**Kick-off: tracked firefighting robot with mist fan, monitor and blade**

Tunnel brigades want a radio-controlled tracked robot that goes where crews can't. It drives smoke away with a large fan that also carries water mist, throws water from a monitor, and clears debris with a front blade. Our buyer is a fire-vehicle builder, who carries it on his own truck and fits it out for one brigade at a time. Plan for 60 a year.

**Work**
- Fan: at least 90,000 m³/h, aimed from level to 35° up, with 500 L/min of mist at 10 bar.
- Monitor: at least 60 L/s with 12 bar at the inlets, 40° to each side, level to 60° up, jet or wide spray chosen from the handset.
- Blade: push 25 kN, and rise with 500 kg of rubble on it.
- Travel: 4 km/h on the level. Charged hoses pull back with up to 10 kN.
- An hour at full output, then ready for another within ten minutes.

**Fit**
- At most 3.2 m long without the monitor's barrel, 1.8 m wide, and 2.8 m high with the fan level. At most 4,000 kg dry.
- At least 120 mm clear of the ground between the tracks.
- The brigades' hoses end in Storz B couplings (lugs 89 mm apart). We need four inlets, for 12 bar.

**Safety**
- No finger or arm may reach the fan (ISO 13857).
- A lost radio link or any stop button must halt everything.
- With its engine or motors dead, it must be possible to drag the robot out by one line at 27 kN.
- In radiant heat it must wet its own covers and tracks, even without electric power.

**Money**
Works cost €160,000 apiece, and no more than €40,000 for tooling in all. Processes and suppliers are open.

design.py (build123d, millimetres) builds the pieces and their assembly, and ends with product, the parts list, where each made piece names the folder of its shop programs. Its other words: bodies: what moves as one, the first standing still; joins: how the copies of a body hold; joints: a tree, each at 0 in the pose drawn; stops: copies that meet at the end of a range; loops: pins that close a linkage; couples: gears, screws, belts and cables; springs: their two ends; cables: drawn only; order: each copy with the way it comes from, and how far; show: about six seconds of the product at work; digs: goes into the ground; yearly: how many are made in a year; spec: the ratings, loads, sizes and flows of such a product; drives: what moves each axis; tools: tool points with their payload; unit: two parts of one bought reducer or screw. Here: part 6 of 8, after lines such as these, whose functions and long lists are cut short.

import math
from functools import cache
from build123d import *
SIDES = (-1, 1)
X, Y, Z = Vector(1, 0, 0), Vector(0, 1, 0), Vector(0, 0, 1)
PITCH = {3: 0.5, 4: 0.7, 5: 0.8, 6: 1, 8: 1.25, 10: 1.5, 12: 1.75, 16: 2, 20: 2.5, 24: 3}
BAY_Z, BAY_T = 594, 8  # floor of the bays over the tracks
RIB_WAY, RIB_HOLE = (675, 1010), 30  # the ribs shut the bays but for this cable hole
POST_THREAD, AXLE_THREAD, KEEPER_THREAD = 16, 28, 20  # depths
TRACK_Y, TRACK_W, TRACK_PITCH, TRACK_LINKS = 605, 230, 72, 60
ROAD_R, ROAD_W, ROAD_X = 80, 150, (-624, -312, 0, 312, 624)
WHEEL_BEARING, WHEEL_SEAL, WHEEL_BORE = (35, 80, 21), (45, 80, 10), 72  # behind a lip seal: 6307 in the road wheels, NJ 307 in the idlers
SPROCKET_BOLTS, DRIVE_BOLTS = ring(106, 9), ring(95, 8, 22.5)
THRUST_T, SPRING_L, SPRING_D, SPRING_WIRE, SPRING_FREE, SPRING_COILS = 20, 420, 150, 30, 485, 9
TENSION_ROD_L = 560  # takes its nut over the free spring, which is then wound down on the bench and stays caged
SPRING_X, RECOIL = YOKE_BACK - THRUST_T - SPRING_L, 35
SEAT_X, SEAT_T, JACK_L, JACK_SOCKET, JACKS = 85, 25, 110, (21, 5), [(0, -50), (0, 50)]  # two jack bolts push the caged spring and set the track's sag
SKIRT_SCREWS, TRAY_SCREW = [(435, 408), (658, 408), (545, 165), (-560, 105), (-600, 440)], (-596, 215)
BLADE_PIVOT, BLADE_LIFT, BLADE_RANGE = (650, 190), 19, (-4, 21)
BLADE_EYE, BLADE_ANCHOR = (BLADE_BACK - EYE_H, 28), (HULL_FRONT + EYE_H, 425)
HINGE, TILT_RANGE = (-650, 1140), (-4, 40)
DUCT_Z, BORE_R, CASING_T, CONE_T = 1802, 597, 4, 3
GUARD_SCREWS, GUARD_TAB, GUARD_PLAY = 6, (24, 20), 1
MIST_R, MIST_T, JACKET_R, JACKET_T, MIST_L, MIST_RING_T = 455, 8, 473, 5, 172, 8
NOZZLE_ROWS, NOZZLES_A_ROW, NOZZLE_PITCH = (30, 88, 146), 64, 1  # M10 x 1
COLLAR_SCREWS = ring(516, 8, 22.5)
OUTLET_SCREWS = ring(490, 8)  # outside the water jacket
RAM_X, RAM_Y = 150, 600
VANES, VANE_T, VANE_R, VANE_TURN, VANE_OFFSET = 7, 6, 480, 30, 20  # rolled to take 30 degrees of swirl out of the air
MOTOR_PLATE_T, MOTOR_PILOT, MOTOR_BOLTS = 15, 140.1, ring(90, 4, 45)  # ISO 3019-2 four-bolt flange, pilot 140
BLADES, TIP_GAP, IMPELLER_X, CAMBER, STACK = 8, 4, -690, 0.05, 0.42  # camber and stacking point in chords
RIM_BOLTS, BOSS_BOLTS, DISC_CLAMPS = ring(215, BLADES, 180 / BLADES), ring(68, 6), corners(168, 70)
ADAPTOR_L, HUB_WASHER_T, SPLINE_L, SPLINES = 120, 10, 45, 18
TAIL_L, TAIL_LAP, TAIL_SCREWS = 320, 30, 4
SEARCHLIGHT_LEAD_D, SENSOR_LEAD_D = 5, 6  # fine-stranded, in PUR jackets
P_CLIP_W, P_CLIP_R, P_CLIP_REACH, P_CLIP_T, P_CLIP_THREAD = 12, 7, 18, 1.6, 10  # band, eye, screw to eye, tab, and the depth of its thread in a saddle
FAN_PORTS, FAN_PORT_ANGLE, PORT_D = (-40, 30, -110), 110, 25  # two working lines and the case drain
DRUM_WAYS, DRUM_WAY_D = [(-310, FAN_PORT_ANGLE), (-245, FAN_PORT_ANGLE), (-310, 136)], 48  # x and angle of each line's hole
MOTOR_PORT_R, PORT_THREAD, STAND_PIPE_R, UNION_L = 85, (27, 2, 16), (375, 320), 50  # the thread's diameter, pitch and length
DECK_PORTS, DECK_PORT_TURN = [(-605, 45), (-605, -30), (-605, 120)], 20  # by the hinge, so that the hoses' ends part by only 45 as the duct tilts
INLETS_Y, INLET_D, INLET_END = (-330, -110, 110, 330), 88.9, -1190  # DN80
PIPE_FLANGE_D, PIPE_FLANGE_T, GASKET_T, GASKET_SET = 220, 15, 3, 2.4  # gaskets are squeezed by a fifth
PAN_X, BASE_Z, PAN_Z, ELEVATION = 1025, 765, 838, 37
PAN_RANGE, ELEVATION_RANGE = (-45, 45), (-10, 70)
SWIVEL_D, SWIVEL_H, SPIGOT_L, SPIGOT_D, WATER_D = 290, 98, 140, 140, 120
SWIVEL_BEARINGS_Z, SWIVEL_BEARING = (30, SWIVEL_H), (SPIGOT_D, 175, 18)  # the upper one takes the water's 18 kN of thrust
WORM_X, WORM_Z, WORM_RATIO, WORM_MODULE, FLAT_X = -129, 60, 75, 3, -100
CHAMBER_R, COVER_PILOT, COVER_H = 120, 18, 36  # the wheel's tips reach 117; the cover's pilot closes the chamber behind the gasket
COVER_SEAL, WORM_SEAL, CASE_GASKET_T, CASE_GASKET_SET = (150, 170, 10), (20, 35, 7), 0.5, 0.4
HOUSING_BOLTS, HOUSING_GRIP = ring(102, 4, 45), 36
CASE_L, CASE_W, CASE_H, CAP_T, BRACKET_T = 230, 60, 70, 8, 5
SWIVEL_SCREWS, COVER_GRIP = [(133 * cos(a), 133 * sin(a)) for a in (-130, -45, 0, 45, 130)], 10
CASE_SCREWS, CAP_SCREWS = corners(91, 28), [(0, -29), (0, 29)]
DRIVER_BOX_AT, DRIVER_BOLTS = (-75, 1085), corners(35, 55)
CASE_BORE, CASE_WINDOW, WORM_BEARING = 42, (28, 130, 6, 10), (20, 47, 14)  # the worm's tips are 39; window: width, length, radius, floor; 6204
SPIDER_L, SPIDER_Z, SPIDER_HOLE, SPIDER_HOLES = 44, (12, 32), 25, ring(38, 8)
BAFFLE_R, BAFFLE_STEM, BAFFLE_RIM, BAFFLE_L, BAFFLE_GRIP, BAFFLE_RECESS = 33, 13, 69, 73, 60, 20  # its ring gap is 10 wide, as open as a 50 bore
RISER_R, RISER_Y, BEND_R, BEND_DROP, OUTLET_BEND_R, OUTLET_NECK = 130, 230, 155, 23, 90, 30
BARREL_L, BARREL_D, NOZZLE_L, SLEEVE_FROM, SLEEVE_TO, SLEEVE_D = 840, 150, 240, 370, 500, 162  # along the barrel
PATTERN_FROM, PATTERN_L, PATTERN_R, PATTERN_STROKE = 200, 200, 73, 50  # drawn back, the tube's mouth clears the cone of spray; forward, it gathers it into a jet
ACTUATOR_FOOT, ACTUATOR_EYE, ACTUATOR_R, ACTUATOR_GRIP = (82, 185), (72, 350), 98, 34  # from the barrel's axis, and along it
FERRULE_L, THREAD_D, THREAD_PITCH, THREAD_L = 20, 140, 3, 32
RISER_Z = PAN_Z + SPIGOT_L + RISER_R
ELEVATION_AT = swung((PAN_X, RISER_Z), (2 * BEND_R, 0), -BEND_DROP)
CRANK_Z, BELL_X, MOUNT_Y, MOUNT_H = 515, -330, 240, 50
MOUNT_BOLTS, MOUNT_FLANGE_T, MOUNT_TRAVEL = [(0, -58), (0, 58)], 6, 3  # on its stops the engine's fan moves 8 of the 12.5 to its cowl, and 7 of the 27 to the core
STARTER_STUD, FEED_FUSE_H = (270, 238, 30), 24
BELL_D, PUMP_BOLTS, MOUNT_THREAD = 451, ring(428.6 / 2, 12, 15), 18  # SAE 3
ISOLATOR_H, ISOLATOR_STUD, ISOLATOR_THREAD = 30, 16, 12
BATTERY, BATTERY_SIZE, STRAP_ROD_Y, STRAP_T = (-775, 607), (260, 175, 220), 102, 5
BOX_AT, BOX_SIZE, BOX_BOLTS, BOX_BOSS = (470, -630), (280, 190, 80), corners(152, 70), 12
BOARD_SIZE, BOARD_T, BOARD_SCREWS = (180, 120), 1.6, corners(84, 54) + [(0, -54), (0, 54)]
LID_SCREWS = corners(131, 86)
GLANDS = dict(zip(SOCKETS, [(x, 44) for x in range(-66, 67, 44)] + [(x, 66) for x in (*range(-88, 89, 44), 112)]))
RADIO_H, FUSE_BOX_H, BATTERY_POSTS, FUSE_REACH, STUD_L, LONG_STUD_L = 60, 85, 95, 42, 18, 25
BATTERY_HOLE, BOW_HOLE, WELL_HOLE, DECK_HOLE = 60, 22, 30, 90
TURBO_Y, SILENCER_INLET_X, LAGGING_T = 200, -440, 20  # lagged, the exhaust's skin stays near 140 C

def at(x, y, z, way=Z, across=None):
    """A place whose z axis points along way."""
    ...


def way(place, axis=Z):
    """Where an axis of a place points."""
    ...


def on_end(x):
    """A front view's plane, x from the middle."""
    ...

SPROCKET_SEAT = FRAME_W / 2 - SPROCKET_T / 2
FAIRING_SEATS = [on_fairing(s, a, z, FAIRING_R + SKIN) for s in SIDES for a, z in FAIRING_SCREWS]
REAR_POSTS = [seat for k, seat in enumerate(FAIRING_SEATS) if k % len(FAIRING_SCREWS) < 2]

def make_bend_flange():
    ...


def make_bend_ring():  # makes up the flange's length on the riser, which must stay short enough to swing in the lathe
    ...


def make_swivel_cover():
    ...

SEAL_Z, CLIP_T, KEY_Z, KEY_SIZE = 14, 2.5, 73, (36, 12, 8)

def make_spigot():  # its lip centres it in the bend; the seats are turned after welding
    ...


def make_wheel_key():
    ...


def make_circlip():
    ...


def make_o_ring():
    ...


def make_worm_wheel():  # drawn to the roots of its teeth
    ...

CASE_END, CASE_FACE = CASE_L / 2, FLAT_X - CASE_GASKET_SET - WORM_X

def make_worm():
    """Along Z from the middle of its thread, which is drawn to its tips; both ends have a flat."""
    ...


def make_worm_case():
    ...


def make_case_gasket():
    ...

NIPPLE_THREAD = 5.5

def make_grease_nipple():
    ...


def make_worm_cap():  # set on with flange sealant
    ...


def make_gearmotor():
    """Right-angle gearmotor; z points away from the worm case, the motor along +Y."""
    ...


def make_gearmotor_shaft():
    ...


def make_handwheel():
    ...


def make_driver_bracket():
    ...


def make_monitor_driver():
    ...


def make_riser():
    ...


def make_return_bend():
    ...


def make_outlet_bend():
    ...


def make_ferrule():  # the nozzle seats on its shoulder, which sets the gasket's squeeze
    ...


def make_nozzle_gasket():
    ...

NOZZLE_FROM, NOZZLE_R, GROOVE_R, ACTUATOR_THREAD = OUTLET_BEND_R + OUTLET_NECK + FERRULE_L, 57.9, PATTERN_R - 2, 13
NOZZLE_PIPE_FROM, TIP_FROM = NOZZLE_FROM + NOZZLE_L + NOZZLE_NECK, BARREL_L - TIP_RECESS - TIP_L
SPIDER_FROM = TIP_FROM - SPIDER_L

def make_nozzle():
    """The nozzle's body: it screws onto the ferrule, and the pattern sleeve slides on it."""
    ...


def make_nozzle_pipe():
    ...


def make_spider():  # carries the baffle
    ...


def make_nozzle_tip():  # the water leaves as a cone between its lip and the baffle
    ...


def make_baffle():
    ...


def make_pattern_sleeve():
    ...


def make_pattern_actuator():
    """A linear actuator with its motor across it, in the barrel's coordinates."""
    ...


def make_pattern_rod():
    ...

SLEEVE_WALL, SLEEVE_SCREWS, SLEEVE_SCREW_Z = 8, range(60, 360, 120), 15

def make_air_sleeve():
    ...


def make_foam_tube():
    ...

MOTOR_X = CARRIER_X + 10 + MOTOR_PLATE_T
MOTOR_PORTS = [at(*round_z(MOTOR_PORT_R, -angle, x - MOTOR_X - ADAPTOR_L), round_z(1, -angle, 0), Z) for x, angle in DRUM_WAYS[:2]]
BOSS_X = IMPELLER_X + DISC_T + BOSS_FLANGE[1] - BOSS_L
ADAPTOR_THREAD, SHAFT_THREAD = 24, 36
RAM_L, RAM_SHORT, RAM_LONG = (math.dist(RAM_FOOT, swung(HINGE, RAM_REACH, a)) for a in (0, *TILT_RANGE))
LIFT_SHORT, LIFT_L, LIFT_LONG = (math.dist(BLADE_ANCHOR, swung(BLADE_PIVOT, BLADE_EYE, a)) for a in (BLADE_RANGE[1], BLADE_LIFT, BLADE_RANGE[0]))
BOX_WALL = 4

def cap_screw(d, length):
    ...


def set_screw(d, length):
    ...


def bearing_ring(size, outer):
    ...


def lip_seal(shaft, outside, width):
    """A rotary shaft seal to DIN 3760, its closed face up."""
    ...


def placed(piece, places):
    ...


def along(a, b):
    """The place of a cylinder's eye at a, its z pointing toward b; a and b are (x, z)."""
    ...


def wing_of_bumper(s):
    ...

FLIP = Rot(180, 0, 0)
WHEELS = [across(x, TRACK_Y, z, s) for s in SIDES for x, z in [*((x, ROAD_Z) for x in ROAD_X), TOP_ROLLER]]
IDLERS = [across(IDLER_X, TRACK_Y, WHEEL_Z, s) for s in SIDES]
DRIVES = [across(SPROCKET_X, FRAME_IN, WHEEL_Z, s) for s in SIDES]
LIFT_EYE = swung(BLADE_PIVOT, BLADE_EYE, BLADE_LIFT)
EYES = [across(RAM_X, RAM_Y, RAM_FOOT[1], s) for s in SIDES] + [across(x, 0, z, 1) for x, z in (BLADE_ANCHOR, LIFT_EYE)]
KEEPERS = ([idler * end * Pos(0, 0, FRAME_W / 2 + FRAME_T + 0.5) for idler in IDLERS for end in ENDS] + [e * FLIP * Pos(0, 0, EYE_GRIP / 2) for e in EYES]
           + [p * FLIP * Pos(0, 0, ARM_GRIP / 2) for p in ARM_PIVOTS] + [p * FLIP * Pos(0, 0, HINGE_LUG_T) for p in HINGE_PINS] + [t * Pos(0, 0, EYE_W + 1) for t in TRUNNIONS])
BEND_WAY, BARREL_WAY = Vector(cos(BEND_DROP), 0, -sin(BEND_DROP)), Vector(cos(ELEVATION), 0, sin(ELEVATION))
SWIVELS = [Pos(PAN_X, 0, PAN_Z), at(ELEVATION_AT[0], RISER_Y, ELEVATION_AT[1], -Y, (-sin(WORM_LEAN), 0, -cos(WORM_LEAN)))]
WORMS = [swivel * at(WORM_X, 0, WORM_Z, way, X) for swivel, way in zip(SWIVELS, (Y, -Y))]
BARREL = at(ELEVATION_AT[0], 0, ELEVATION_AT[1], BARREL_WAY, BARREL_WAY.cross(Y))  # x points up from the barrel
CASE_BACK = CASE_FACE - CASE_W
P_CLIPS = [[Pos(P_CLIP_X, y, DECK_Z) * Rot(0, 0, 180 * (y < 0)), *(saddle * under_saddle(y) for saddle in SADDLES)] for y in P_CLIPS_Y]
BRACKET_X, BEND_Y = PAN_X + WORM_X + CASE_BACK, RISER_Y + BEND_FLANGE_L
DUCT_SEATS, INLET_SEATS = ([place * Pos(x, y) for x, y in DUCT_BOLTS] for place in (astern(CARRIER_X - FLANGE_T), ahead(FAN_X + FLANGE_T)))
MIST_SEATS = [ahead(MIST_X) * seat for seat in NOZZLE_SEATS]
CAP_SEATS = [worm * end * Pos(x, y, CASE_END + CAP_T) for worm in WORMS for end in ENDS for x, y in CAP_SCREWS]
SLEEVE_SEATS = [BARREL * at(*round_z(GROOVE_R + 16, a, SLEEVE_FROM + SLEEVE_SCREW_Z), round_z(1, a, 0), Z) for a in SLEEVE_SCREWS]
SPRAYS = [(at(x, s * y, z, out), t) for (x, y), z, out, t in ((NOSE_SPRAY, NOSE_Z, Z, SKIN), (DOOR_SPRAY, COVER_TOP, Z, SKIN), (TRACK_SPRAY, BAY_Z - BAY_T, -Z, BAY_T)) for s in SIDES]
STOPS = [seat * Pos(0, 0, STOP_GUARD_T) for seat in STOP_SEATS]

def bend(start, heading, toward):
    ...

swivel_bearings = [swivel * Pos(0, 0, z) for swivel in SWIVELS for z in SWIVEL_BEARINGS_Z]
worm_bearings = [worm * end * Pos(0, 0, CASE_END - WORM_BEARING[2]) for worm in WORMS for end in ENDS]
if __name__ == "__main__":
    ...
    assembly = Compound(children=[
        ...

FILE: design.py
        *placed(cap_screw(10, 50), [swivel * Pos(x, y, HOUSING_GRIP) for swivel in SWIVELS for x, y in HOUSING_BOLTS]),  # Housing bolt
        *placed(make_grease_nipple(), [swivel * at(SWIVEL_D / 2, 0, WORM_Z, X) for swivel in SWIVELS]),  # Grease nipple
        *placed(make_swivel_cover(), [swivel * Pos(0, 0, SWIVEL_H) for swivel in SWIVELS]),  # Swivel cover
        *placed(lip_seal(*COVER_SEAL), [swivel * Pos(0, 0, SWIVEL_H + COVER_H - COVER_SEAL[2]) for swivel in SWIVELS]),  # Cover seal

        *placed(cap_screw(8, 25), [swivel * Pos(x, y, SWIVEL_H + COVER_GRIP) for swivel in SWIVELS for x, y in SWIVEL_SCREWS]),  # Swivel screw
        *placed(make_spigot(), SWIVELS),  # Spigot
        *placed(bearing_ring(SWIVEL_BEARING, False), swivel_bearings),  # Swivel bearing inner
        *placed(bearing_ring(SWIVEL_BEARING, True), swivel_bearings),  # Swivel bearing outer
        *placed(make_wheel_key(), SWIVELS),  # Wheel key
        *placed(make_worm_wheel(), SWIVELS),  # Worm wheel
        *placed(make_circlip(), [swivel * Pos(0, 0, SWIVEL_BEARINGS_Z[0] - CLIP_T) for swivel in SWIVELS]),  # Circlip
        *placed(make_o_ring(), [swivel * Pos(0, 0, SEAL_Z) for swivel in SWIVELS]),  # Swivel seal
        *placed(make_worm_case(), WORMS),  # Worm case
        *placed(make_case_gasket(), [swivel * at(FLAT_X - CASE_GASKET_SET / 2, 0, WORM_Z, -X) for swivel in SWIVELS]),  # Case gasket
        *placed(make_worm(), WORMS),  # Worm
        *placed(bearing_ring(WORM_BEARING, False), worm_bearings),  # Worm bearing inner
        *placed(bearing_ring(WORM_BEARING, True), worm_bearings),  # Worm bearing outer
        *placed(make_worm_cap(), [worm * Pos(0, 0, CASE_END) for worm in WORMS]),  # Worm cap
        *placed(lip_seal(*WORM_SEAL), [worm * Pos(0, 0, CASE_END + CAP_T - WORM_SEAL[2]) for worm in WORMS]),  # Worm seal
        *placed(make_gearmotor(), [worm * FLIP * Pos(0, 0, CASE_END) for worm in WORMS]),  # Gearmotor
        *placed(make_gearmotor_shaft(), [worm * FLIP * Pos(0, 0, CASE_END + 3) for worm in WORMS]),  # Gearmotor shaft
        *placed(cap_screw(5, 16), CAP_SEATS),  # Cap screw
        *placed(make_handwheel(), [worm * Pos(0, 0, CASE_END + 12) for worm in WORMS]),  # Handwheel
        *placed(cap_screw(6, 12), [worm * Pos(0, 0, CASE_END + 38) for worm in WORMS]),  # Handwheel screw
        on_end(BRACKET_X - BRACKET_T / 2).location * make_driver_bracket(),  # Driver bracket-1
        *placed(cap_screw(6, 75), [WORMS[0] * at(CASE_BACK - BRACKET_T, y, z, -X) for z, y in CASE_SCREWS]),  # Pan case screw
        *placed(cap_screw(6, 70), [WORMS[1] * at(CASE_BACK, y, z, -X) for z, y in CASE_SCREWS]),  # Elevation case screw
        at(BRACKET_X, *DRIVER_BOX_AT, X) * make_monitor_driver(),  # Monitor driver-1
        *placed(cap_screw(5, 14), [at(BRACKET_X - BRACKET_T, DRIVER_BOX_AT[0] + y, DRIVER_BOX_AT[1] + z, -X) for y, z in DRIVER_BOLTS]),  # Driver screw
        bend((PAN_X, 0, PAN_Z + SPIGOT_L), Z, Y) * make_riser(),  # Riser-1
        at(PAN_X, RISER_Y, RISER_Z, Y) * make_bend_ring(),  # Bend ring-1
        *placed(make_return_bend(), [bend((PAN_X, BEND_Y, RISER_Z), Y, BEND_WAY), bend((ELEVATION_AT[0], BEND_Y, ELEVATION_AT[1]), Y, -BEND_WAY)]),  # Return bend
        SWIVELS[1] * make_bend_flange(),  # Bend flange-1
        bend((ELEVATION_AT[0], OUTLET_BEND_R, ELEVATION_AT[1]), -Y, BARREL_WAY) * make_outlet_bend(),  # Outlet bend-1
        BARREL * Pos(0, 0, NOZZLE_FROM - FERRULE_L) * make_ferrule(),  # Ferrule-1
        BARREL * Pos(0, 0, NOZZLE_FROM + THREAD_L - (GASKET_T - GASKET_SET) / 2) * make_nozzle_gasket(),  # Nozzle gasket-1
        BARREL * Pos(0, 0, NOZZLE_FROM) * make_nozzle(),  # Nozzle-1
        BARREL * Pos(0, 0, NOZZLE_PIPE_FROM) * make_nozzle_pipe(),  # Nozzle pipe-1
        BARREL * Pos(0, 0, SPIDER_FROM) * make_spider(),  # Spider-1
        BARREL * Pos(0, 0, TIP_FROM) * make_nozzle_tip(),  # Nozzle tip-1
        BARREL * Pos(0, 0, SPIDER_FROM + SPIDER_Z[1]) * make_baffle(),  # Baffle-1
        BARREL * Pos(0, 0, SPIDER_FROM + SPIDER_Z[1] + BAFFLE_GRIP) * cap_screw(12, 80),  # Baffle screw-1
        BARREL * Pos(0, 0, PATTERN_FROM) * make_pattern_sleeve(),  # Pattern sleeve-1
        BARREL * make_pattern_actuator(),  # Pattern actuator-1
        BARREL * make_pattern_rod(),  # Pattern rod-1
        *placed(cap_screw(8, 45), [BARREL * at(r + ACTUATOR_GRIP, 0, z, X) for r, z in (ACTUATOR_FOOT, ACTUATOR_EYE)]),  # Actuator screw
        BARREL * Pos(0, 0, SLEEVE_FROM) * make_air_sleeve(),  # Air sleeve-1
        *placed(set_screw(8, 16), SLEEVE_SEATS),  # Sleeve screw
        BARREL * Pos(0, 0, SLEEVE_TO) * make_foam_tube(),  # Foam tube-1
    ])


# ================================================================ The product
RED, BLACK, GREY, ZINC = "#d8202c paint", "black paint", "dark grey paint", "zinc steel"
S355, S235, DC01, C45, CRMO = "structural steel S355", "mild steel S235", "steel DC01", "steel C45", "alloy steel 42CrMo4"
STAINLESS, ALLOY, CAST_ALLOY = "stainless steel 304", "aluminium 6061-T6", "aluminium A356"


def made(material, finish, names):
    return {name: {"folder": name.lower().replace(" ", "_"), "material": material, "finish": finish} for name in names.split(", ")}


def standard(code, names, finish=ZINC):
    return {name: {"bought": code, "finish": finish} for name in names.split(", ")}


def unit(what, kg, finish, material="steel", **more):
    return {"bought": what, "grams": round(1000 * kg), "finish": finish, "material": material, **more}


def shaft_seal(size, kg):
    return unit("rotary shaft lip seal DIN 3760 AS {} x {} x {}, NBR".format(*size), kg, "black rubber", "rubber NBR")


def xyz(point):
    return [round(v, 4) + 0 for v in Vector(point)]


def thread(male, d, start, end, pitch=None):
    return {"male": male, "d": d, "pitch": pitch or PITCH[d], "from": xyz(start), "to": xyz(end)}


def tappings(d, points, z0, z1):
    return [thread(False, d, (x, y, z0), (x, y, z1)) for x, y in points]


STUD, BUSHING = [thread(True, 12, (0, 0, 0), (0, 0, -STUD_L))], [thread(True, 22, (0, 0, 0), (0, 0, -19), 1.5)]
LONG_STUD = [thread(True, 12, (0, 0, 0), (0, 0, -LONG_STUD_L))]
TRAVEL_DRIVE = "hydraulic travel drive 3000 N m: piston motor, planetary gearbox 37:1, spring brake"
TILT_CYLINDER = "hydraulic cylinder 63/50, 200 bar, spherical eyes, with double counterbalance valve and a rod sleeve backed by a collar"
LIFT_CYLINDER = "hydraulic cylinder 80/40, 200 bar, spherical eyes, with double holding valve"
FAN_MOTOR = "hydraulic piston motor 80 cm3, 350 bar, ISO 3019-2 flange 140, splined shaft W40"
FAN_BEARING = "overhung-load adaptor, ISO 3019-2 flange 140, two taper roller bearings 30212, keyed shaft 60, sealed"
GEARMOTOR = "geared DC motor, right-angle, 24 V 100 W, 115 rpm, 8.3 N m, IP67, with multi-turn absolute encoder"
WORM_SET = "worm reducer set 75:1, module 3, self-locking"
ACTUATOR = f"electric linear actuator 24 V 25 W, 500 N, 15 mm/s, stroke {PATTERN_STROKE}, self-locking, IP67, with limit switches"
WORK_LAMP, CONTROL_CASE = "LED work lamp 24 V 48 W with wire guard", "die-cast enclosure 280 x 190 x 84, IP66, with lid seal"
SEARCHLIGHT = "LED searchlight 24 V 24 W, 84 square, IP67"

PIECES = {
    # Hull and running gear
    **made(S355, BLACK, "Belly, Hull side, Cross tube, Engine pad, Drive collar, Deck rail, Bay floor, Bumper middle, Bumper wing, Platform, Eye lug, Blade lug, Bow gusset, Tow eye, "
                        "Inner track plate, Outer track plate, Track beam, Spring seat, Spring plate, Yoke arm, Yoke back"),
    **made(S235, BLACK, "Right bay rib, Left bay rib, Cover lug, Door lug, Right pod stay, Left pod stay, Nose post, Bumper cap, Skirt post, Tray post, Bulkhead sill, Bulkhead"),
    **made(C45, BLACK, "Road wheel, Idler"),
    **made(C45, "blackened steel", "Road axle"),
    **made(CRMO, "blackened steel", "Idler axle"),
    **made(S235, ZINC, "Wheel spacer, Wheel sleeve, Idler sleeve, Keeper, Battery strap"),
    **made("spring steel", BLACK, "Recoil spring"),
    **made("wear steel 450 HB", BLACK, "Sprocket"),
    **made(S235, GREY, "Right skirt, Left skirt, Right skirt tray, Left skirt tray"),
    "Track": unit(f"rubber track {TRACK_W} x {TRACK_PITCH} x {TRACK_LINKS} with steel cores, flame-retardant", 93, "black rubber", "rubber"),
    "Travel motor": unit(TRAVEL_DRIVE, 24, BLACK, threads=tappings(12, [(x, -y) for x, y in DRIVE_BOLTS], 0, 22)),
    "Travel hub": unit(TRAVEL_DRIVE, 20, BLACK, threads=tappings(12, SPROCKET_BOLTS, SPROCKET_SEAT, SPROCKET_SEAT - 24)),
    **{f"Wheel bearing {part}": unit("ball bearing 6307-2RS C3, 35 x 80 x 21", kg, "steel") for part, kg in (("inner", 0.15), ("outer", 0.31))},
    # The idler's two bearings are packed with grease, and the ribs of their inner rings face outward
    **{f"Idler bearing {part}": unit("cylindrical roller bearing NJ 307 E C3, 35 x 80 x 21", kg, "steel") for part, kg in (("inner", 0.13), ("outer", 0.36))},
    **{f"{name} seal": shaft_seal(WHEEL_SEAL, 0.05) for name in ("Wheel", "Idler")},
    "Axle washer": unit("extra large washer M12, 13.5 x 44 x 4, to ISO 7094", 0.043, ZINC),
    "Bumper nut": unit("weld nut DIN 929 M16", 0.03, "steel", threads=tappings(16, [(0, 0)], 0, 13)),
    # Water pipes
    **made(STAINLESS, BLACK, "Header, Header cap, Inlet stub, Branch stub, Main tail, Header foot, Main pipe, Main stub, Crossover, Bow pipe, Pedestal, Pedestal foot, Pedestal flange, Down pipe"),
    **made("rubber EPDM", "black rubber", "Flange gasket, Nozzle gasket"),
    "Pipe elbow": unit("welding elbow DN100, 90 deg, short radius, 114.3 x 4", 1.8, BLACK, STAINLESS),
    "Hose coupling": unit("fire hose inlet, Storz B, with non-return flap and DN80 weld end", 2.4, "stainless steel", STAINLESS),
    "Main valve": unit("three-piece ball valve DN100 PN16, weld ends, with 24 V 30 W self-closing actuator, 8 s to close", 24, "stainless steel", STAINLESS),
    "Mist valve": unit("three-piece ball valve DN50 PN16 with strainer, weld ends, with 24 V 15 W self-closing actuator, 8 s to close", 6, "stainless steel", STAINLESS),
    "Cock": unit("ball cock DN15 PN40, weld end and G1/2, wing handle", 0.3, "stainless steel", STAINLESS),
    "Relief valve": unit("spring pressure relief valve DN50, set to 14 bar, 70 L/s, weld end", 4.5, "stainless steel", STAINLESS),
    "Relief elbow": unit("welding elbow DN50, 90 deg, short radius, 60.3 x 4", 0.45, BLACK, STAINLESS),
    "Spray manifold": unit("water manifold PN16 with strainer, one inlet G1/2 and three outlets G1/4", 0.9, "stainless steel", STAINLESS),
    "Spray nozzle": unit("deflector spray nozzle, all round, 6 L/min at 10 bar, on an M12 bulkhead stud", 0.03, "stainless steel", STAINLESS, threads=LONG_STUD),
    "Pipe coupling": unit("pipe clamp: axially restrained grip coupling for 114.3 pipe, PN16, EPDM sleeve", 1.5, "stainless steel", STAINLESS),
    # Power and electrics
    **made(S235, BLACK, "Tank base, Tank hood, Tank side, Tank baffle, Battery tray"),
    **made("rubber NBR", "black rubber", "Cable curtain, Hose curtain"),
    **made(STAINLESS, "stainless steel", "Heat shield"),
    **made("FR4", "green", "Controller board"),
    "Engine": unit("diesel engine, four cylinders, 100 kW at 2400 rpm, SAE 3, CAN, with 24 V starter and 55 A alternator", 400, GREY, "cast iron",
                   threads=[thread(False, 10, (0, y, z), (18, y, z)) for y, z in PUMP_BOLTS] + [thread(True, 10, STARTER_STUD, Vector(STARTER_STUD) + Y * FEED_FUSE_H)]),
    "Engine mount": unit(f"captive engine mount for 300 kg, flanged steel cup, 1.2 kN/mm, metal stops at {MOUNT_TRAVEL} mm every way, M12 thread", 1.3, ZINC,
                         threads=tappings(12, [(0, 0)], MOUNT_H, MOUNT_H - MOUNT_THREAD)),
    "Isolator": unit("rubber-metal buffer 50 x 30, 70 Shore A, M10 stud and M10 thread", 0.15, "black rubber",
                     threads=[thread(True, 10, (0, 0, 0), (0, 0, -ISOLATOR_STUD)), *tappings(10, [(0, 0)], ISOLATOR_H, ISOLATOR_H - ISOLATOR_THREAD)]),
    "Core seal": unit("self-adhesive EPDM sponge strip 15 x 6", 0.035, "black rubber", "foam"),
    "Lagging": unit(f"exhaust lagging: glass-fibre felt band under a steel mesh, wound {LAGGING_T} thick, for 650 C", 1.3, "light grey paint", "felt"),
    "Hand pump": unit("hydraulic hand pump 25 cm3 with check valves and selector: run, brakes (relief 30 bar), cylinders (160 bar)", 5, GREY),
    "Return filter": unit("tank-top return filter 120 L/min, 10 micron, with bypass, diffuser and weld-in flange", 1.8, ZINC),
    "Pump stack": unit("pump stack, SAE 3: fan pump 75 cm3, two travel pumps 28 cm3, charge pump 20 cm3 with 10 micron pressure filter, gear pump 11 cm3, 24 V controls", 135, GREY, "cast iron"),
    "Radiator": unit("radiator and oil cooler 580 x 680 with cowl and 2 bar cold-oil bypass", 48, BLACK, "aluminium"),
    "Water cooler": unit("two-pass shell-and-tube cooler 130 x 400, 60 kW, with thermostatic water valve", 14, GREY, STAINLESS),
    "Air cleaner": unit("engine air cleaner 190 x 300 on its bracket", 4, "black plastic", "PP"),
    "Silencer": unit("exhaust silencer 190 x 300 on its bracket", 9, "stainless steel", STAINLESS),
    "Filler": unit("weld-on filler neck DN50 with vented cap", 0.4, ZINC),
    "Suction pipe": unit("weld-in suction and return fitting G1 with dip pipe", 1.1, ZINC),
    "Tank outlet": unit("weld-on suction elbow DN40 with ball cock and drain plug", 1.3, ZINC),
    "Hand hole": unit("weld-on clean-out neck DN100 with screw cap", 0.9, ZINC),
    "Level sender": unit("level and temperature sender 24 V, CAN, IP67, in its weld-on boss", 0.4, "stainless steel", STAINLESS),
    "Battery": unit("starter battery 12 V 80 Ah", 20, "black plastic", "PP"),
    "Battery fuse": unit("battery terminal clamp with 300 A fuse, insulated", 0.15, "red plastic", "copper"),
    "Feed fuse": unit("stud-mounted terminal with 80 A fuse and M10 nut, insulated", 0.08, "red plastic", "copper", threads=tappings(10, [(0, 0)], 0, FEED_FUSE_H)),
    "Valve block": unit("valve block 24 V 1.2 A: unloading valve, two proportional sections with relief valves, manual overrides, filter", 19, GREY),
    "Brake valve": unit("3/2 solenoid valve 24 V 0.8 A in a manifold with a shuttle valve for the hand pump, spring return to drain", 1.6, GREY, "aluminium"),
    "Control box": unit(CONTROL_CASE, 1.5, GREY, "aluminium", threads=tappings(4, LID_SCREWS, BOX_SIZE[2], BOX_SIZE[2] - 12) + tappings(3, BOARD_SCREWS, BOX_BOSS + BOX_WALL, BOX_BOSS + BOX_WALL - 8)
                        + [thread(False, 16, (x, BOX_SIZE[1] / 2, z), (x, BOX_SIZE[1] / 2 - BOX_WALL, z), 1.5) for x, z in GLANDS.values()]),
    "Control lid": unit(CONTROL_CASE + ", its lid", 0.6, GREY, "aluminium"),
    "Radio": unit("safety radio receiver with two force-guided stop contacts (PL d, open 0.5 s after loss of link) and video transmitter, 24 V 12 W, CAN, IP67", 0.9, GREY, "aluminium"),
    "Fuse box": unit("fuse and relay box 24 V 100 A with key-switched isolating relay, IP67", 0.8, "black plastic", "PA6-GF30"),
    **standard("GLAND M16", "Gland", "black plastic"),
    # Covers and fittings
    **made(S235, RED, "Deck, Deck hatch"),
    **made(DC01, RED, "Right shoulder, Left shoulder, Right door, Left door, Door bead"),
    **made(DC01, BLACK, "Right nose, Left nose, Right cheek, Left cheek, Nose wall, Louvre, Nose well, Right pod, Left pod, Pod wall, Rear grille"),
    **{f"{name} grommet": unit(f"rubber grommet for a {hole} mm hole", kg, "black rubber", "rubber EPDM") for name, hole, kg in (
        ("Deck", DECK_HOLE, 0.016), ("Bulkhead", DECK_HOLE, 0.016), ("Battery", BATTERY_HOLE, 0.015), ("Drum", DRUM_WAY_D, 0.015), ("Bow", BOW_HOLE, 0.005),
        ("Well", WELL_HOLE, 0.004), ("Grille", WELL_HOLE, 0.004), ("Rib", RIB_HOLE, 0.005))},
    "Deck nut": unit("round-base weld nut M6, 19 x 7.5", 0.004, "steel", threads=tappings(6, [(0, 0)], 0, 7.5)),
    "Display": unit("engine display 24 V 3 W, CAN, IP67, for a 96 x 72 cut-out, with spring catches", 0.3, "black plastic", "PC-ABS"),
    "Stop button": unit("emergency stop button 22 mm, for two contacts 24 V 6 A, IP67", 0.07, "red plastic", "PA6", threads=BUSHING),
    "Stop guard": unit("guard collar for a 22 mm emergency stop, 70 x 36", 0.07, "aluminium", "aluminium"),
    "Key switch": unit("key switch 22 mm, for two contacts 24 V 6 A, IP67", 0.08, "black plastic", "PA6", threads=BUSHING),
    "Switch nut": unit("panel nut M22 x 1.5", 0.01, ZINC, threads=[thread(False, 22, (0, 0, 0), (0, 0, 4), 1.5)]),
    "Contact block": unit("mounting clip with two changeover contacts 24 V 6 A, positive opening, for a 22 mm operator", 0.04, "black plastic", "PA6"),
    "Lamp": unit(WORK_LAMP, 0.8, BLACK, "aluminium", threads=STUD),
    "Lamp lens": unit(WORK_LAMP, 0.1, "white plastic", "PC"),
    "Searchlight": unit(SEARCHLIGHT, 0.5, BLACK, "aluminium", threads=tappings(8, [(0, 0)], 0, -POST_THREAD)),
    "Searchlight lens": unit(SEARCHLIGHT, 0.025, "white plastic", "PC"),
    "Aerial": unit("whip aerial 900 on an M12 stud", 0.15, "stainless steel", STAINLESS, threads=STUD),
    "Camera": unit("thermal and daylight camera 24 V 8 W, IP67", 1.6, BLACK, "aluminium", threads=STUD),
    "Beacon base": unit("LED beacon 24 V 10 W", 0.35, "black plastic", "PA6-GF30", threads=STUD),
    "Blue dome": unit("LED beacon 24 V 10 W", 0.1, "#1848d8 plastic", "PC"),
    "Red dome": unit("LED beacon 24 V 10 W", 0.1, "#e01818 plastic", "PC"),
    # Blade
    **made(S355, BLACK, "Right mouldboard, Left mouldboard, Blade top, Blade sole, Blade back, Blade rib, Blade end, Blade arm"),
    "Bush": unit("self-lubricating bronze bush with graphite plugs, 40 x 50 x 30", 0.17, "bronze", "phosphor bronze"),
    **made(CRMO, "blackened steel", "Blade pin, Eye pin, Hinge pin"),
    "Lift barrel": unit(LIFT_CYLINDER, 8, BLACK),
    "Lift rod": unit(LIFT_CYLINDER, 4, "chrome"),
    # Duct and fan
    **made(S355, RED, "Hinge block, Duct prop"),
    **made(S355, BLACK, "Saddle, Hinge lug, Trunnion, Trunnion ring, Motor plate, Inlet guard, Guard tab"),
    **made(S235, BLACK, "Right carrier casing, Left carrier casing, Fan casing, Duct flange, Tapped flange, Motor drum, Vane, Keel post, Fairing post, Side post, Middle post, Top post"),
    **made(S355, BLACK, "Outer motor pipe, Inner motor pipe"),
    **made(DC01, BLACK, "Duct cone, Throat, Tail cone"),
    **made(DC01, GREY, "Inlet ring, Inlet bell"),
    **made(DC01, RED, "Collar lip, Collar band, Keel, Right fairing, Left fairing, Right hood, Left hood"),
    **made(S235, RED, "Wing"),
    **made(STAINLESS, BLACK, "Mist back, Mist ring, Mist jacket, Mist flange, Feed pipe, Outlet grille"),
    "Feed union": unit("hose union DN32 PN40, 1.4301: weld nipple, nut and crimp sleeve", 0.55, "stainless steel", STAINLESS),
    **made(CAST_ALLOY, GREY, "Fan blade"),
    **made(ALLOY, GREY, "Impeller disc"),
    **made(C45, ZINC, "Impeller boss"),
    **made(S355, ZINC, "Hub washer"),
    **{f"Hinge bearing {part}": unit("spherical plain bearing GE35 TXE-2LS, 35 x 55 x 25, sealed, maintenance-free", 0.115, "steel") for part in ("inner", "outer")},
    "Tilt barrel": unit(TILT_CYLINDER, 14, BLACK),
    "Tilt rod": unit(TILT_CYLINDER, 10, "chrome"),
    "Rod sleeve": unit(TILT_CYLINDER, 0.9, BLACK),
    "Fan motor": unit(FAN_MOTOR, 31.7, GREY, "cast iron", threads=[thread(False, PORT_THREAD[0], port.position, port.position - way(port) * (PORT_THREAD[2] + 3), PORT_THREAD[1]) for port in MOTOR_PORTS]),
    "Fan motor shaft": unit(FAN_MOTOR, 1.3, "steel"),
    "Fan bearing": unit(FAN_BEARING, 17, GREY, "cast iron", threads=tappings(12, MOTOR_BOLTS, 0, ADAPTOR_THREAD) + tappings(12, MOTOR_BOLTS, ADAPTOR_L, ADAPTOR_L - ADAPTOR_THREAD)),
    "Fan shaft": unit(FAN_BEARING, 6, "steel", threads=tappings(16, [(0, 0)], BOSS_X + 1 - MOTOR_X, BOSS_X + 1 + SHAFT_THREAD - MOTOR_X)),
    "Bulkhead elbow": unit("weld-in bulkhead elbow G3/4, 420 bar", 0.5, BLACK),
    "Deck swivel": unit("live swivel elbow G3/4, 420 bar, in its weld-in bulkhead boss", 0.6, BLACK),
    **{f"{name} stand pipe": unit(f"elbow union 25 S, 420 bar, {r - MOTOR_PORT_R} long, with adjustable M27 x 2 stud, nut and weld nipple", kg, ZINC,
                                  threads=[thread(True, PORT_THREAD[0], (0, 0, 0), (0, 0, -PORT_THREAD[2]), PORT_THREAD[1])]) for name, r, kg in zip(("Long", "Short"), STAND_PIPE_R, (1, 0.9))},
    "Mist nozzle": unit("hollow-cone mist nozzle M10 x 1, 3 L/min at 10 bar", 0.008, "stainless steel", STAINLESS, threads=[thread(True, 10, (0, 0, 0), (0, 0, -MIST_T), NOZZLE_PITCH)]),
    "Inclinometer": unit("inclinometer 24 V, output 0.5 to 4.5 V, IP67", 0.12, "black plastic", "aluminium", threads=LONG_STUD),
    **{f"{name} lead clip": unit(f"P-clip for a {d} mm cable, EPDM-lined, band {P_CLIP_W}, for M5", 0.006, "stainless steel", STAINLESS) for name, d in (("Light", SEARCHLIGHT_LEAD_D), ("Sensor", SENSOR_LEAD_D))},
    # Monitor
    **made(ALLOY, RED, "Monitor base, Swivel housing, Swivel cover, Spigot, Worm case, Worm cap, Driver bracket, Bend ring, Bend flange, Ferrule"),
    **made(CAST_ALLOY, RED, "Riser, Return bend, Outlet bend"),
    **made(ALLOY, "black anodised aluminium", "Nozzle, Nozzle pipe, Spider, Nozzle tip, Baffle, Pattern sleeve"),
    **made(ALLOY, BLACK, "Air sleeve, Foam tube"),
    **made("rubber NBR", "black rubber", "Case gasket"),
    "Swivel bearing inner": unit("sealed four-point contact ball bearing, 140 x 175 x 18", 0.35, "steel"),
    "Swivel bearing outer": unit("sealed four-point contact ball bearing, 140 x 175 x 18", 0.5, "steel"),
    **{f"Worm bearing {part}": unit("ball bearing 6204-2RS, 20 x 47 x 14", kg, "steel") for part, kg in (("inner", 0.035), ("outer", 0.075))},
    "Cover seal": shaft_seal(COVER_SEAL, 0.07),
    "Worm seal": shaft_seal(WORM_SEAL, 0.008),
    "Grease nipple": unit("grease nipple DIN 71412 A, M10 x 1", 0.006, "stainless steel", STAINLESS, threads=[thread(True, 10, (0, 0, 0), (0, 0, -NIPPLE_THREAD), 1)]),
    "Pattern actuator": unit(ACTUATOR, 1.1, BLACK, "aluminium"),
    "Pattern rod": unit(ACTUATOR, 0.15, "stainless steel", STAINLESS),
    **standard("ORING 134x3.5", "Swivel seal, Housing seal", "black rubber"),
    "Wheel key": unit("parallel key DIN 6885 A 12 x 8 x 36", 0.026, "steel"),
    "Circlip": unit("retaining clip: snap ring for a 140 mm shaft, 5.5 x 2.5", 0.05, "blackened steel", "spring steel", flexible=True),
    "Worm wheel": unit(WORM_SET, 6, "bronze", "phosphor bronze"),
    "Worm": unit(WORM_SET, 1.1, "steel", threads=tappings(6, [(0, 0)], CASE_END + 34, CASE_END + 22)),
    "Gearmotor": unit(GEARMOTOR, 3.2, RED, "aluminium"),
    "Gearmotor shaft": unit(GEARMOTOR, 0.1, "steel"),
    "Handwheel": unit("handwheel 148, bore 14 with flat", 0.35, "black plastic", "PA6-GF30"),
    "Monitor driver": unit("three-axis motor driver 24 V 3 x 10 A, CAN, IP67", 1, BLACK, "aluminium", threads=tappings(5, DRIVER_BOLTS, 0, 12)),
    # Fasteners: steel ones are class 8.8, stainless ones A2-70; all but the lid and board screws and the prop's bolt are set with medium threadlocker
    **standard("ISO4017 M8x16", "Duct bolt"),
    **standard("ISO4017 M8x20", "Inlet bolt, Hand pump bolt"),
    **standard("ISO4017 M10x20", "Canister bolt, Cooler bolt, Radiator bolt, Keeper bolt"),
    **standard("ISO4017 M10x25", "Header bolt"),
    **standard("ISO4017 M10x35", "Pump bolt"),
    **standard("ISO4017 M10x70", "Prop bolt"),
    **standard("ISO4017 M12x25", "Mount bolt"),
    **standard("ISO4017 M12x30", "Axle bolt, Engine bolt"),
    **standard("ISO4017 M16x20", "Bumper plug"),
    **standard(f"ISO4017 M20x{JACK_L}", "Jack bolt"),
    **standard("ISO4017 M16x40", "Hub bolt"),
    **standard("ISO4762 M3x8", "Board screw"),
    **standard("ISO4762 M4x12", "Lid screw"),
    **standard("ISO4762 M5x8", "Clip screw", "stainless steel"),  # set with medium thread lock
    **standard("ISO4762 M5x14", "Driver screw", "stainless steel"),
    **standard("ISO4762 M5x16", "Cap screw", "stainless steel"),
    **standard("ISO4762 M6x12", "Unit screw, Handwheel screw, Brake valve screw, Lug screw, Manifold screw"),
    **standard("ISO4762 M6x16", "Valve screw"),
    **standard("ISO4762 M6x70", "Elevation case screw", "stainless steel"),
    **standard("ISO4762 M6x75", "Pan case screw", "stainless steel"),
    **standard("ISO4762 M8x12", "Tank screw, Bulkhead screw"),
    **standard("ISO4762 M8x25", "Swivel screw", "stainless steel"),
    **standard("ISO4762 M8x45", "Actuator screw", "stainless steel"),
    **standard("ISO4762 M10x25", "Pedestal bolt"),
    **standard("ISO4762 M10x50", "Housing bolt"),
    **standard("ISO4762 M12x30", "Drive bolt"),
    **standard("ISO4762 M12x35", "Motor screw"),
    **standard("ISO4762 M12x80", "Baffle screw", "stainless steel"),
    **standard("ISO4762 M12x45", "Sprocket bolt, Boss bolt"),
    **standard("ISO4762 M12x120", "Rim bolt"),
    **standard("ISO4762 M16x45", "Monitor bolt"),
    **standard("ISO4762 M16x80", "Block screw"),
    **standard("ISO7380 M6x10", "Tail screw, Collar screw, Shield screw, Guard screw", "stainless steel"),
    **standard("ISO7380 M6x12", "Well screw, Grille screw, Curtain screw", "stainless steel"),
    **standard("ISO7380 M6x16", "Outlet screw", "stainless steel"),
    **standard("ISO7380 M8x12", "Nose screw, Pod screw, Side screw, Keel screw, Fairing screw, Hood screw", "stainless steel"),
    **standard("ISO7380 M8x16", "Skirt screw, Deck screw", "stainless steel"),
    **standard("ISO7380 M8x20", "Hatch screw", "stainless steel"),
    **standard("ISO4026 M8x16", "Sleeve screw", "stainless steel"),
    **standard("ROD M8x245", "Strap rod"),
    **standard(f"ROD M24x{TENSION_ROD_L}", "Tension rod"),
    **standard("ISO4032 M8", "Strap nut"),
    **standard("ISO4032 M10", "Isolator nut, Prop nut"),
    **standard("ISO4032 M24", "Tension nut"),
    **standard("ISO4035 M20", "Jack nut"),
    **standard("ISO4035 M24", "Lock nut"),
    **standard("ISO4032 M12", "Stud nut, Sensor nut, Rim nut, Spray nut"),
    **standard("ISO7089 M12", "Impeller washer"),
    **standard("ISO2338 8x30", "Pitch dowel", "stainless steel"),
}
PIECES["Yoke back"]["threads"] = tappings(24, [(0, 0)], 0, THRUST_T)
PIECES["Spring seat"]["threads"] = tappings(20, JACKS, 0, -SEAT_T)
PIECES["Bay floor"]["threads"] = tappings(8, [(BATTERY[0], BATTERY[1] + s * STRAP_ROD_Y) for s in SIDES], BAY_T / 2, -BAY_T / 2)
PIECES["Ferrule"]["threads"] = [thread(True, THREAD_D, (0, 0, FERRULE_L + 5), (0, 0, FERRULE_L + THREAD_L), THREAD_PITCH)]
PIECES["Nozzle"]["threads"] = [thread(False, THREAD_D, (0, 0, 0), (0, 0, THREAD_L - 4), THREAD_PITCH)]


def each(name, count, first=1):
    """The names of a run of copies."""
    return [f"{name}-{k}" for k in range(first, first + count)]


def share(name, count, k):
    """The k-th run of count copies."""
    return each(name, count, count * (k - 1) + 1)


def one(names, k=1):
    """Copy k of several pieces."""
    return [f"{name}-{k}" for name in names.split(", ")]


def joined(how, some, *others):
    """Joins of each copy to each of the others."""
    return [[a, b, how] for a in ([some] if isinstance(some, str) else some) for b in others]


def welded(some, *others):
    return joined("weld", some, *others)


HANDS = {1: "Right", 2: "Left"}
OUT = {1: -Y, 2: Y}
TANK_FITTINGS = {1: "Suction pipe-1", 2: "Return filter-1"}  # fuel on the right, oil on the left
WHEELS_A_SIDE = len(ROAD_X) + 1
WHEEL_NUMBERS = range(1, len(WHEELS) + 1)


def kept(k):
    return one("Keeper, Keeper bolt", k)


def idler_spacers(k):
    return each("Wheel spacer", 2, len(WHEELS) + 2 * k - 1)


def swivel_fixed(k):
    return (one("Swivel housing, Housing seal, Grease nipple, Swivel cover, Cover seal, Case gasket, Worm case, Worm cap, Worm seal, Gearmotor", k) + share("Housing bolt", 4, k) + share("Swivel screw", 5, k)
            + share("Swivel bearing outer", 2, k) + share("Worm bearing outer", 2, k) + share("Cap screw", 4, k))


def swivel_turning(k):
    return one("Spigot, Wheel key, Worm wheel, Circlip, Swivel seal", k) + share("Swivel bearing inner", 2, k)


def worm_turning(k):
    return one("Worm, Gearmotor shaft, Handwheel, Handwheel screw", k) + share("Worm bearing inner", 2, k)


def clipped(*stations):
    """Clip, screw and place for each lead across the hinge: 0 on the deck, 1 and 2 under the saddles."""
    count = len(P_CLIPS[0])
    clips = [share("Light lead clip", count, 1), share("Light lead clip", count, 2), each("Sensor lead clip", count)]
    return [(clips[k][n], share("Clip screw", count, k + 1)[n], seats[n]) for n in stations for k, seats in enumerate(P_CLIPS)]


BODIES = {
    "hull": ["Belly-1"],
    **{f"{hand.lower()} sprocket": one("Travel hub, Sprocket", k) + share("Sprocket bolt", len(SPROCKET_BOLTS), k) for k, hand in HANDS.items()},
    **{f"wheel {k}": [f"Road wheel-{k}"] + share("Wheel bearing outer", 2, k) + share("Wheel seal", 2, k) for k in WHEEL_NUMBERS},
    **{f"{hand.lower()} yoke": one("Yoke back, Idler axle, Idler sleeve, Tension rod, Tension nut, Lock nut", k) + share("Yoke arm", 2, k) + idler_spacers(k) + share("Idler bearing inner", 2, k)
       + kept(2 * k - 1) + kept(2 * k) for k, hand in HANDS.items()},
    **{f"{hand.lower()} idler": [f"Idler-{k}"] + share("Idler bearing outer", 2, k) + share("Idler seal", 2, k) for k, hand in HANDS.items()},
    "blade": one("Right mouldboard, Left mouldboard, Blade top, Blade sole, Blade back") + each("Blade rib", 3) + each("Blade end", 2) + each("Blade arm", 2) + each("Bush", 2) + each("Eye lug", 2, 7) + ["Eye pin-4"] + kept(8),
    "lift barrel": ["Lift barrel-1"],
    "lift rod": ["Lift rod-1"],
    "duct": one("Right carrier casing, Left carrier casing, Inlet ring, Inlet bell, Inlet guard, Duct cone, Trunnion ring, Throat, Inclinometer, Sensor nut, Motor drum, Motor plate, Fan motor, Fan bearing, Tail cone, Mist back, Mist ring, Mist jacket, Mist flange, "
                "Long stand pipe, Short stand pipe, Outer motor pipe, Inner motor pipe, Feed pipe, Feed union, Outlet grille, Collar lip, Keel, Keel post, Keel screw, Right fairing, Left fairing, Right hood, Left hood")
    + [copy for k in HANDS for copy in one("Fan casing, Duct flange, Tapped flange, Saddle, Hinge lug, Hinge pin, Hinge bearing inner, Trunnion, Collar band, Wing, Hood screw, Searchlight, Searchlight lens, Side post, Middle post, Top post", k)]
    + each("Bulkhead elbow", len(FAN_PORTS)) + each("Drum grommet", len(DRUM_WAYS)) + each("Guard tab", GUARD_SCREWS) + each("Guard screw", GUARD_SCREWS)
    + each("Duct bolt", len(DUCT_SEATS)) + each("Inlet bolt", len(INLET_SEATS)) + each("Vane", VANES) + each("Motor screw", 8) + each("Tail screw", TAIL_SCREWS) + each("Mist nozzle", len(MIST_SEATS)) + each("Collar screw", len(COLLAR_SCREWS)) + each("Outlet screw", len(OUTLET_SCREWS))
    + each("Fairing post", len(REAR_POSTS)) + each("Fairing screw", len(FAIRING_SEATS)) + each("Keeper", 4, 11) + each("Keeper bolt", 4, 11) + [copy for clip, screw, _ in clipped(1, 2) for copy in (clip, screw)],
    **{f"{hand.lower()} tilt barrel": [f"Tilt barrel-{k}"] for k, hand in HANDS.items()},
    **{f"{hand.lower()} tilt rod": one("Tilt rod, Rod sleeve", k) for k, hand in HANDS.items()},
    "impeller": one("Fan shaft, Fan motor shaft, Impeller boss, Hub washer, Hub bolt") + each("Impeller disc", 2) + each("Boss bolt", len(BOSS_BOLTS)) + each("Impeller washer", 2 * BLADES + len(BOSS_BOLTS))
    + [copy for k in range(1, BLADES + 1) for copy in one("Fan blade, Pitch dowel, Rim bolt, Rim nut", k)],
    "turret": swivel_turning(1) + one("Riser, Bend ring, Bend flange") + each("Return bend", 2) + swivel_fixed(2) + each("Elevation case screw", 4),

    "barrel": swivel_turning(2) + one("Outlet bend, Ferrule, Nozzle gasket, Nozzle, Nozzle pipe, Spider, Nozzle tip, Baffle, Baffle screw, Pattern actuator, Actuator screw"),
    "sleeve": one("Pattern sleeve, Pattern rod, Air sleeve, Foam tube") + ["Actuator screw-2"] + each("Sleeve screw", len(SLEEVE_SCREWS)),
    "pan worm": worm_turning(1),
    "elevation worm": worm_turning(2),
}


def side_joins(k):
    """The joins that each side has."""
    hand, side, inner, outer, floor = HANDS[k], *one("Hull side, Inner track plate, Outer track plate, Bay floor", k)
    return [
        # MAG fillet welds of hull and track frame
        *welded(["Belly-1", "Bulkhead sill-1", *each("Cross tube", 2), *one("Drive collar, Deck rail, Bay floor, Bumper wing", k), *each(f"{hand} bay rib", 2), f"Cover lug-{2 + k}"], side),
        *welded(each("Cross tube", 2) + one("Drive collar, Track beam", k), inner), *welded(one("Track beam, Tray post", k) + share("Skirt post", len(SKIRT_SCREWS), k), outer),
        *welded(f"Spring seat-{k}", f"Track beam-{k}", inner, outer), *welded(share("Engine pad", 2, k), f"Cross tube-{k}"),
        *welded(each(f"{hand} bay rib", 2) + [f"Cover lug-{k}", f"{HANDS[k]} pod stay-1"] + share("Eye lug", 2, k) + [f"Battery tray-{k}"], floor),
        *welded([*one("Nose post, Tow eye", k), f"Eye lug-{4 + k}", *share("Blade lug", 2, k), *share("Bow gusset", 2, k)], "Belly-1"), *welded(["Bumper middle-1", *one("Bumper cap, Bumper nut", k)], f"Bumper wing-{k}"),
        *welded(share("Yoke arm", 2, k), f"Yoke back-{k}"), *welded(f"{hand} skirt tray-1", f"{hand} skirt-1"),
        *joined("press", share("Idler bearing outer", 2, k) + share("Idler seal", 2, k), f"Idler-{k}"),
        # Tanks and covers
        *welded(one("Tank hood, Tank baffle", k) + share("Tank side", 2, k), f"Tank base-{k}"), *welded(share("Tank side", 2, k) + one("Filler, Tank outlet, Hand hole, Level sender", k) + [TANK_FITTINGS[k]], f"Tank hood-{k}"),
        *welded([f"{hand} cheek-1", f"Nose wall-{k}", *share("Louvre", 5, k)], f"{hand} nose-1"), *welded(share("Louvre", 5, k + 2), f"{hand} cheek-1"), *welded(f"Pod wall-{k}", f"{hand} pod-1"),
        *welded(f"Door bead-{k}", f"{hand} door-1"), *welded(share("Deck nut", 2, k), "Deck-1"),
        # Blade
        *welded(one("Blade top, Blade sole") + [f"Blade end-{k}"], f"{hand} mouldboard-1"), *welded([f"Blade end-{k}", f"Blade arm-{k}", f"Eye lug-{6 + k}"], "Blade back-1"),
        *joined("press", f"Bush-{k}", f"Blade arm-{k}"),
        # Duct
        *welded(one("Tapped flange, Duct cone") + each("Saddle", 2), f"{hand} carrier casing-1"), *welded(each("Duct flange", 2), f"Fan casing-{k}"), *welded(each("Saddle", 2), f"Hinge lug-{k}"),
        *welded(share("Fairing post", 2, k), f"{hand} carrier casing-1"), *welded(one("Trunnion, Side post, Middle post, Top post", k), "Duct cone-1"), *welded(f"Collar band-{k}", "Collar lip-1"),
        *welded([f"Wing-{k}", f"{hand} hood-1"], f"{hand} fairing-1"),
        *joined("press", f"Hinge bearing inner-{k}", f"Hinge pin-{k}"), *joined("press", f"Hinge bearing outer-{k}", f"Hinge block-{k}"),
        # Lens, dome and sleeve come fitted to the bought lamp, beacon and cylinder
        *joined("glue", f"Lamp lens-{k}", f"Lamp-{k}"), *joined("glue", f"Searchlight lens-{k}", f"Searchlight-{k}"),
        *joined("glue", ("Blue dome-1", "Red dome-1")[k - 1], f"Beacon base-{k}"), *joined("press", f"Rod sleeve-{k}", f"Tilt rod-{k}"),
        # Monitor swivels
        *joined("press", f"Swivel seal-{k}", f"Spigot-{k}"), *joined("press", f"Housing seal-{k}", f"Swivel housing-{k}"),  # the O-rings are stretched into their grooves
        *joined("press", f"Cover seal-{k}", f"Swivel cover-{k}"), *joined("press", f"Worm seal-{k}", f"Worm cap-{k}"),
        *joined("press", share("Swivel bearing inner", 2, k), f"Spigot-{k}"), *joined("press", f"Swivel bearing outer-{2 * k - 1}", f"Swivel housing-{k}"),
        *joined("press", f"Swivel bearing outer-{2 * k}", f"Swivel cover-{k}"), *joined("press", share("Worm bearing inner", 2, k), f"Worm-{k}"),
    ]


PIPE_RUNS = [one("Header, Main tail, Main valve"), one("Relief valve, Relief elbow, Down pipe"), one("Main stub, Pipe elbow, Crossover") + ["Pipe elbow-2", "Bow pipe-1", "Pipe elbow-3", "Pedestal-1", "Pedestal flange-1"]]
WATERWAY = [["Spigot-1", "Riser-1", "Bend ring-1", *each("Return bend", 2), "Bend flange-1"], ["Spigot-2", "Outlet bend-1", "Ferrule-1"], one("Nozzle, Nozzle pipe, Spider, Nozzle tip")]
JOINS = [
    *side_joins(1), *side_joins(2), *welded("Platform-1", "Belly-1", "Bumper middle-1"), *welded("Bulkhead sill-1", "Belly-1"), *joined("glue", "Core seal-1", *one("Bulkhead, Bulkhead sill")),
    *(join for k in WHEEL_NUMBERS for join in joined("press", share("Wheel bearing outer", 2, k) + share("Wheel seal", 2, k), f"Road wheel-{k}")),
    # TIG welds of the water pipes
    *([a, b, "weld"] for run in PIPE_RUNS for a, b in zip(run, run[1:])), *welded(each("Header cap", 2) + each("Inlet stub", len(INLETS_Y)) + each("Header foot", 2) + one("Branch stub, Cock, Relief valve") + each("Cock", 2, 4), "Header-1"),
    *([*one("Hose coupling, Inlet stub", k), "weld"] for k in range(1, len(INLETS_Y) + 1)), *welded("Mist valve-1", "Branch stub-1"), *welded("Cock-2", "Main tail-1"), *welded(["Pedestal foot-1", "Cock-3"], "Pedestal-1"),
    *joined("clamp", "Pipe coupling-1", "Main valve-1", "Main pipe-1"), *joined("clamp", "Pipe coupling-2", "Main pipe-1", "Main stub-1"),
    *welded("Right mouldboard-1", "Left mouldboard-1"), *welded(one("Blade top, Blade sole"), "Blade back-1"), *welded(each("Blade rib", 3), *one("Blade back, Blade top, Blade sole")),
    *joined("snap", "Display-1", "Left door-1"), *([*one("Battery fuse, Battery", k), "clamp"] for k in HANDS),
    *([*one("Contact block, Stop button", k), "clamp"] for k in range(1, len(STOPS) + 1)), *joined("clamp", "Contact block-4", "Key switch-1"),
    # TIG welds of the fan's oil lines; the motor comes out once the unions' nuts are undone
    *welded(each("Deck swivel", len(DECK_PORTS)), "Deck-1"), *welded("Outer motor pipe-1", "Long stand pipe-1", "Bulkhead elbow-1"), *welded("Inner motor pipe-1", "Short stand pipe-1", "Bulkhead elbow-2"),
    # Duct, mist ring and impeller
    *([*each(name, 2), "weld"] for name in ("Fan casing", "Collar band")), *welded(*one("Right carrier casing, Left carrier casing")), *welded(each("Vane", VANES) + ["Motor plate-1"], "Motor drum-1"),
    *([f"Vane-{k + 1}", f"{HANDS[1 + (2 * k > VANES)]} carrier casing-1", "weld"] for k in range(VANES)),
    *welded(one("Mist back, Keel post, Trunnion ring") + each("Bulkhead elbow", len(FAN_PORTS)), "Duct cone-1"), *welded("Throat-1", "Mist back-1", "Trunnion ring-1"), *welded(["Tapped flange-2", "Inlet bell-1"], "Inlet ring-1"),
    *welded(each("Guard tab", GUARD_SCREWS), "Inlet guard-1"),
    *welded(one("Mist back, Mist flange"), "Mist ring-1", "Mist jacket-1"), *welded("Feed pipe-1", "Mist jacket-1", "Feed union-1"), *welded("Keel-1", "Collar band-1"),
    # The impeller is balanced to G 6.3 once it is bolted up
    *([*one("Pitch dowel, Fan blade", k), "press"] for k in range(1, BLADES + 1)),
    # TIG welds of the monitor
    *([a, b, "weld"] for run in WATERWAY for a, b in zip(run, run[1:])), *welded("Foam tube-1", "Air sleeve-1"),
]


def hinge(name, on, moves, point, axis, limits=None):
    return {"name": name, "type": "hinge", "on": on, "moves": moves, "at": xyz(point), "axis": xyz(axis), **({"range": list(limits)} if limits else {})}


def slide(name, on, moves, point, axis, limits):
    return {**hinge(name, on, moves, point, axis, [round(v, 1) for v in limits]), "type": "slide"}


def side_view(point, y=0):
    return Vector(point[0], y, point[1])


JOINTS = [
    *(hinge(f"{hand.lower()} track", "hull", f"{hand.lower()} sprocket", DRIVES[k - 1].position, Y) for k, hand in HANDS.items()),
    *(hinge(f"wheel {k}", "hull", f"wheel {k}", WHEELS[k - 1].position, Y) for k in WHEEL_NUMBERS),
    *(slide(f"{hand.lower()} recoil", "hull", f"{hand.lower()} yoke", IDLERS[k - 1].position, X, (-RECOIL, 0)) for k, hand in HANDS.items()),
    *(hinge(f"{hand.lower()} idler", f"{hand.lower()} yoke", f"{hand.lower()} idler", IDLERS[k - 1].position, Y) for k, hand in HANDS.items()),
    hinge("blade", "hull", "blade", side_view(BLADE_PIVOT), -Y, [a - BLADE_LIFT for a in BLADE_RANGE]),
    hinge("lift anchor", "hull", "lift barrel", side_view(BLADE_ANCHOR), Y),
    slide("lift stroke", "lift barrel", "lift rod", side_view(LIFT_EYE), way(along(BLADE_ANCHOR, LIFT_EYE)), (LIFT_SHORT - LIFT_L - 0.5, LIFT_LONG - LIFT_L + 0.5)),
    # At the lower end the keel is just clear of the deck
    hinge("tilt", "hull", "duct", side_view(HINGE), -Y, TILT_RANGE),
    *(hinge(f"{hand.lower()} tilt foot", "hull", f"{hand.lower()} tilt barrel", EYES[k - 1].position, Y) for k, hand in HANDS.items()),
    *(slide(f"{hand.lower()} tilt stroke", f"{hand.lower()} tilt barrel", f"{hand.lower()} tilt rod", OUT[k] * RAM_Y + side_view((RAM_X, DUCT_Z)), Z, (RAM_SHORT - RAM_L - 0.5, RAM_LONG - RAM_L + 0.5))
      for k, hand in HANDS.items()),
    hinge("fan", "duct", "impeller", (IMPELLER_X, 0, DUCT_Z), X),
    hinge("pan", "hull", "turret", SWIVELS[0].position, Z, PAN_RANGE),
    hinge("elevation", "turret", "barrel", side_view(ELEVATION_AT), -Y, [a - ELEVATION for a in ELEVATION_RANGE]),
    slide("pattern", "barrel", "sleeve", side_view(ELEVATION_AT) + BARREL_WAY * (PATTERN_FROM + PATTERN_L / 2), BARREL_WAY, (0, PATTERN_STROKE)),
    hinge("pan worm", "hull", "pan worm", WORMS[0].position, way(WORMS[0])),
    hinge("elevation worm", "turret", "elevation worm", WORMS[1].position, way(WORMS[1])),
]


# ---------------------------------------------------------------- Order of assembly
def put(copies, come=None, travel=100, **more):
    step = {"put": [copies] if isinstance(copies, str) else copies, **more}
    return step if come is None else {**step, "from": xyz(come), "travel": travel}


def singly(copies, come, travel=100):
    return [put(copy, come, travel) for copy in copies]


def axially(name, places, travel=40, first=1, axis=Z):
    """Steps for copies that each come in along an axis of their own."""
    return [put(f"{name}-{k}", way(place, axis), travel) for k, place in enumerate(places, first)]


def group(name, steps, come=None, travel=300, **more):
    """What is built aside, and its way in."""
    return [{"group": name, "steps": steps}, put(f"@{name}", come, travel, **more)]


def rings(name, k):
    return [f"{name} bearing inner-{k}", f"{name} bearing outer-{k}"]


def pinned(pin, k, come):
    """A headed pin, and the keeper that is bolted to its tip."""
    return [put(pin, come, 70), *keeper_steps(k)]


def keeper_steps(k):
    return [put(copy, way(KEEPERS[k - 1]), 25) for copy in kept(k)]


def spray_steps(k):
    out = way(SPRAYS[k - 1][0])
    return [put(f"Spray nozzle-{k}", out, 30), put(f"Spray nut-{k}", -out, 30)]


def stop_steps(k):
    out = way(STOPS[k - 1])
    return [*singly(one("Stop guard, Stop button", k), out, 60), *singly(one("Switch nut, Contact block", k), -out, 25)]


def hull_side_steps(k):
    out, wing = OUT[k], way(wing_of_bumper(SIDES[k - 1]))
    return [put(f"Drive collar-{k}", out), put(f"Inner track plate-{k}", out), put(f"Track beam-{k}", out, 200), put(f"Spring seat-{k}", out, 200), put(f"Outer track plate-{k}", out),
            put(share("Skirt post", len(SKIRT_SCREWS), k) + [f"Tray post-{k}"], out), put(f"Bay floor-{k}", out, 350), put(share("Eye lug", 2, k) + [f"Battery tray-{k}"], Z), put(each(f"{HANDS[k]} bay rib", 2), out, 350), put(f"Deck rail-{k}", Z),
            put([f"Cover lug-{k}", f"{HANDS[k]} pod stay-1"], out), put(f"Cover lug-{2 + k}", Z), put(f"Bumper wing-{k}", wing), put(f"Bumper nut-{k}", wing, 170), put(f"Bumper cap-{k}", wing)]
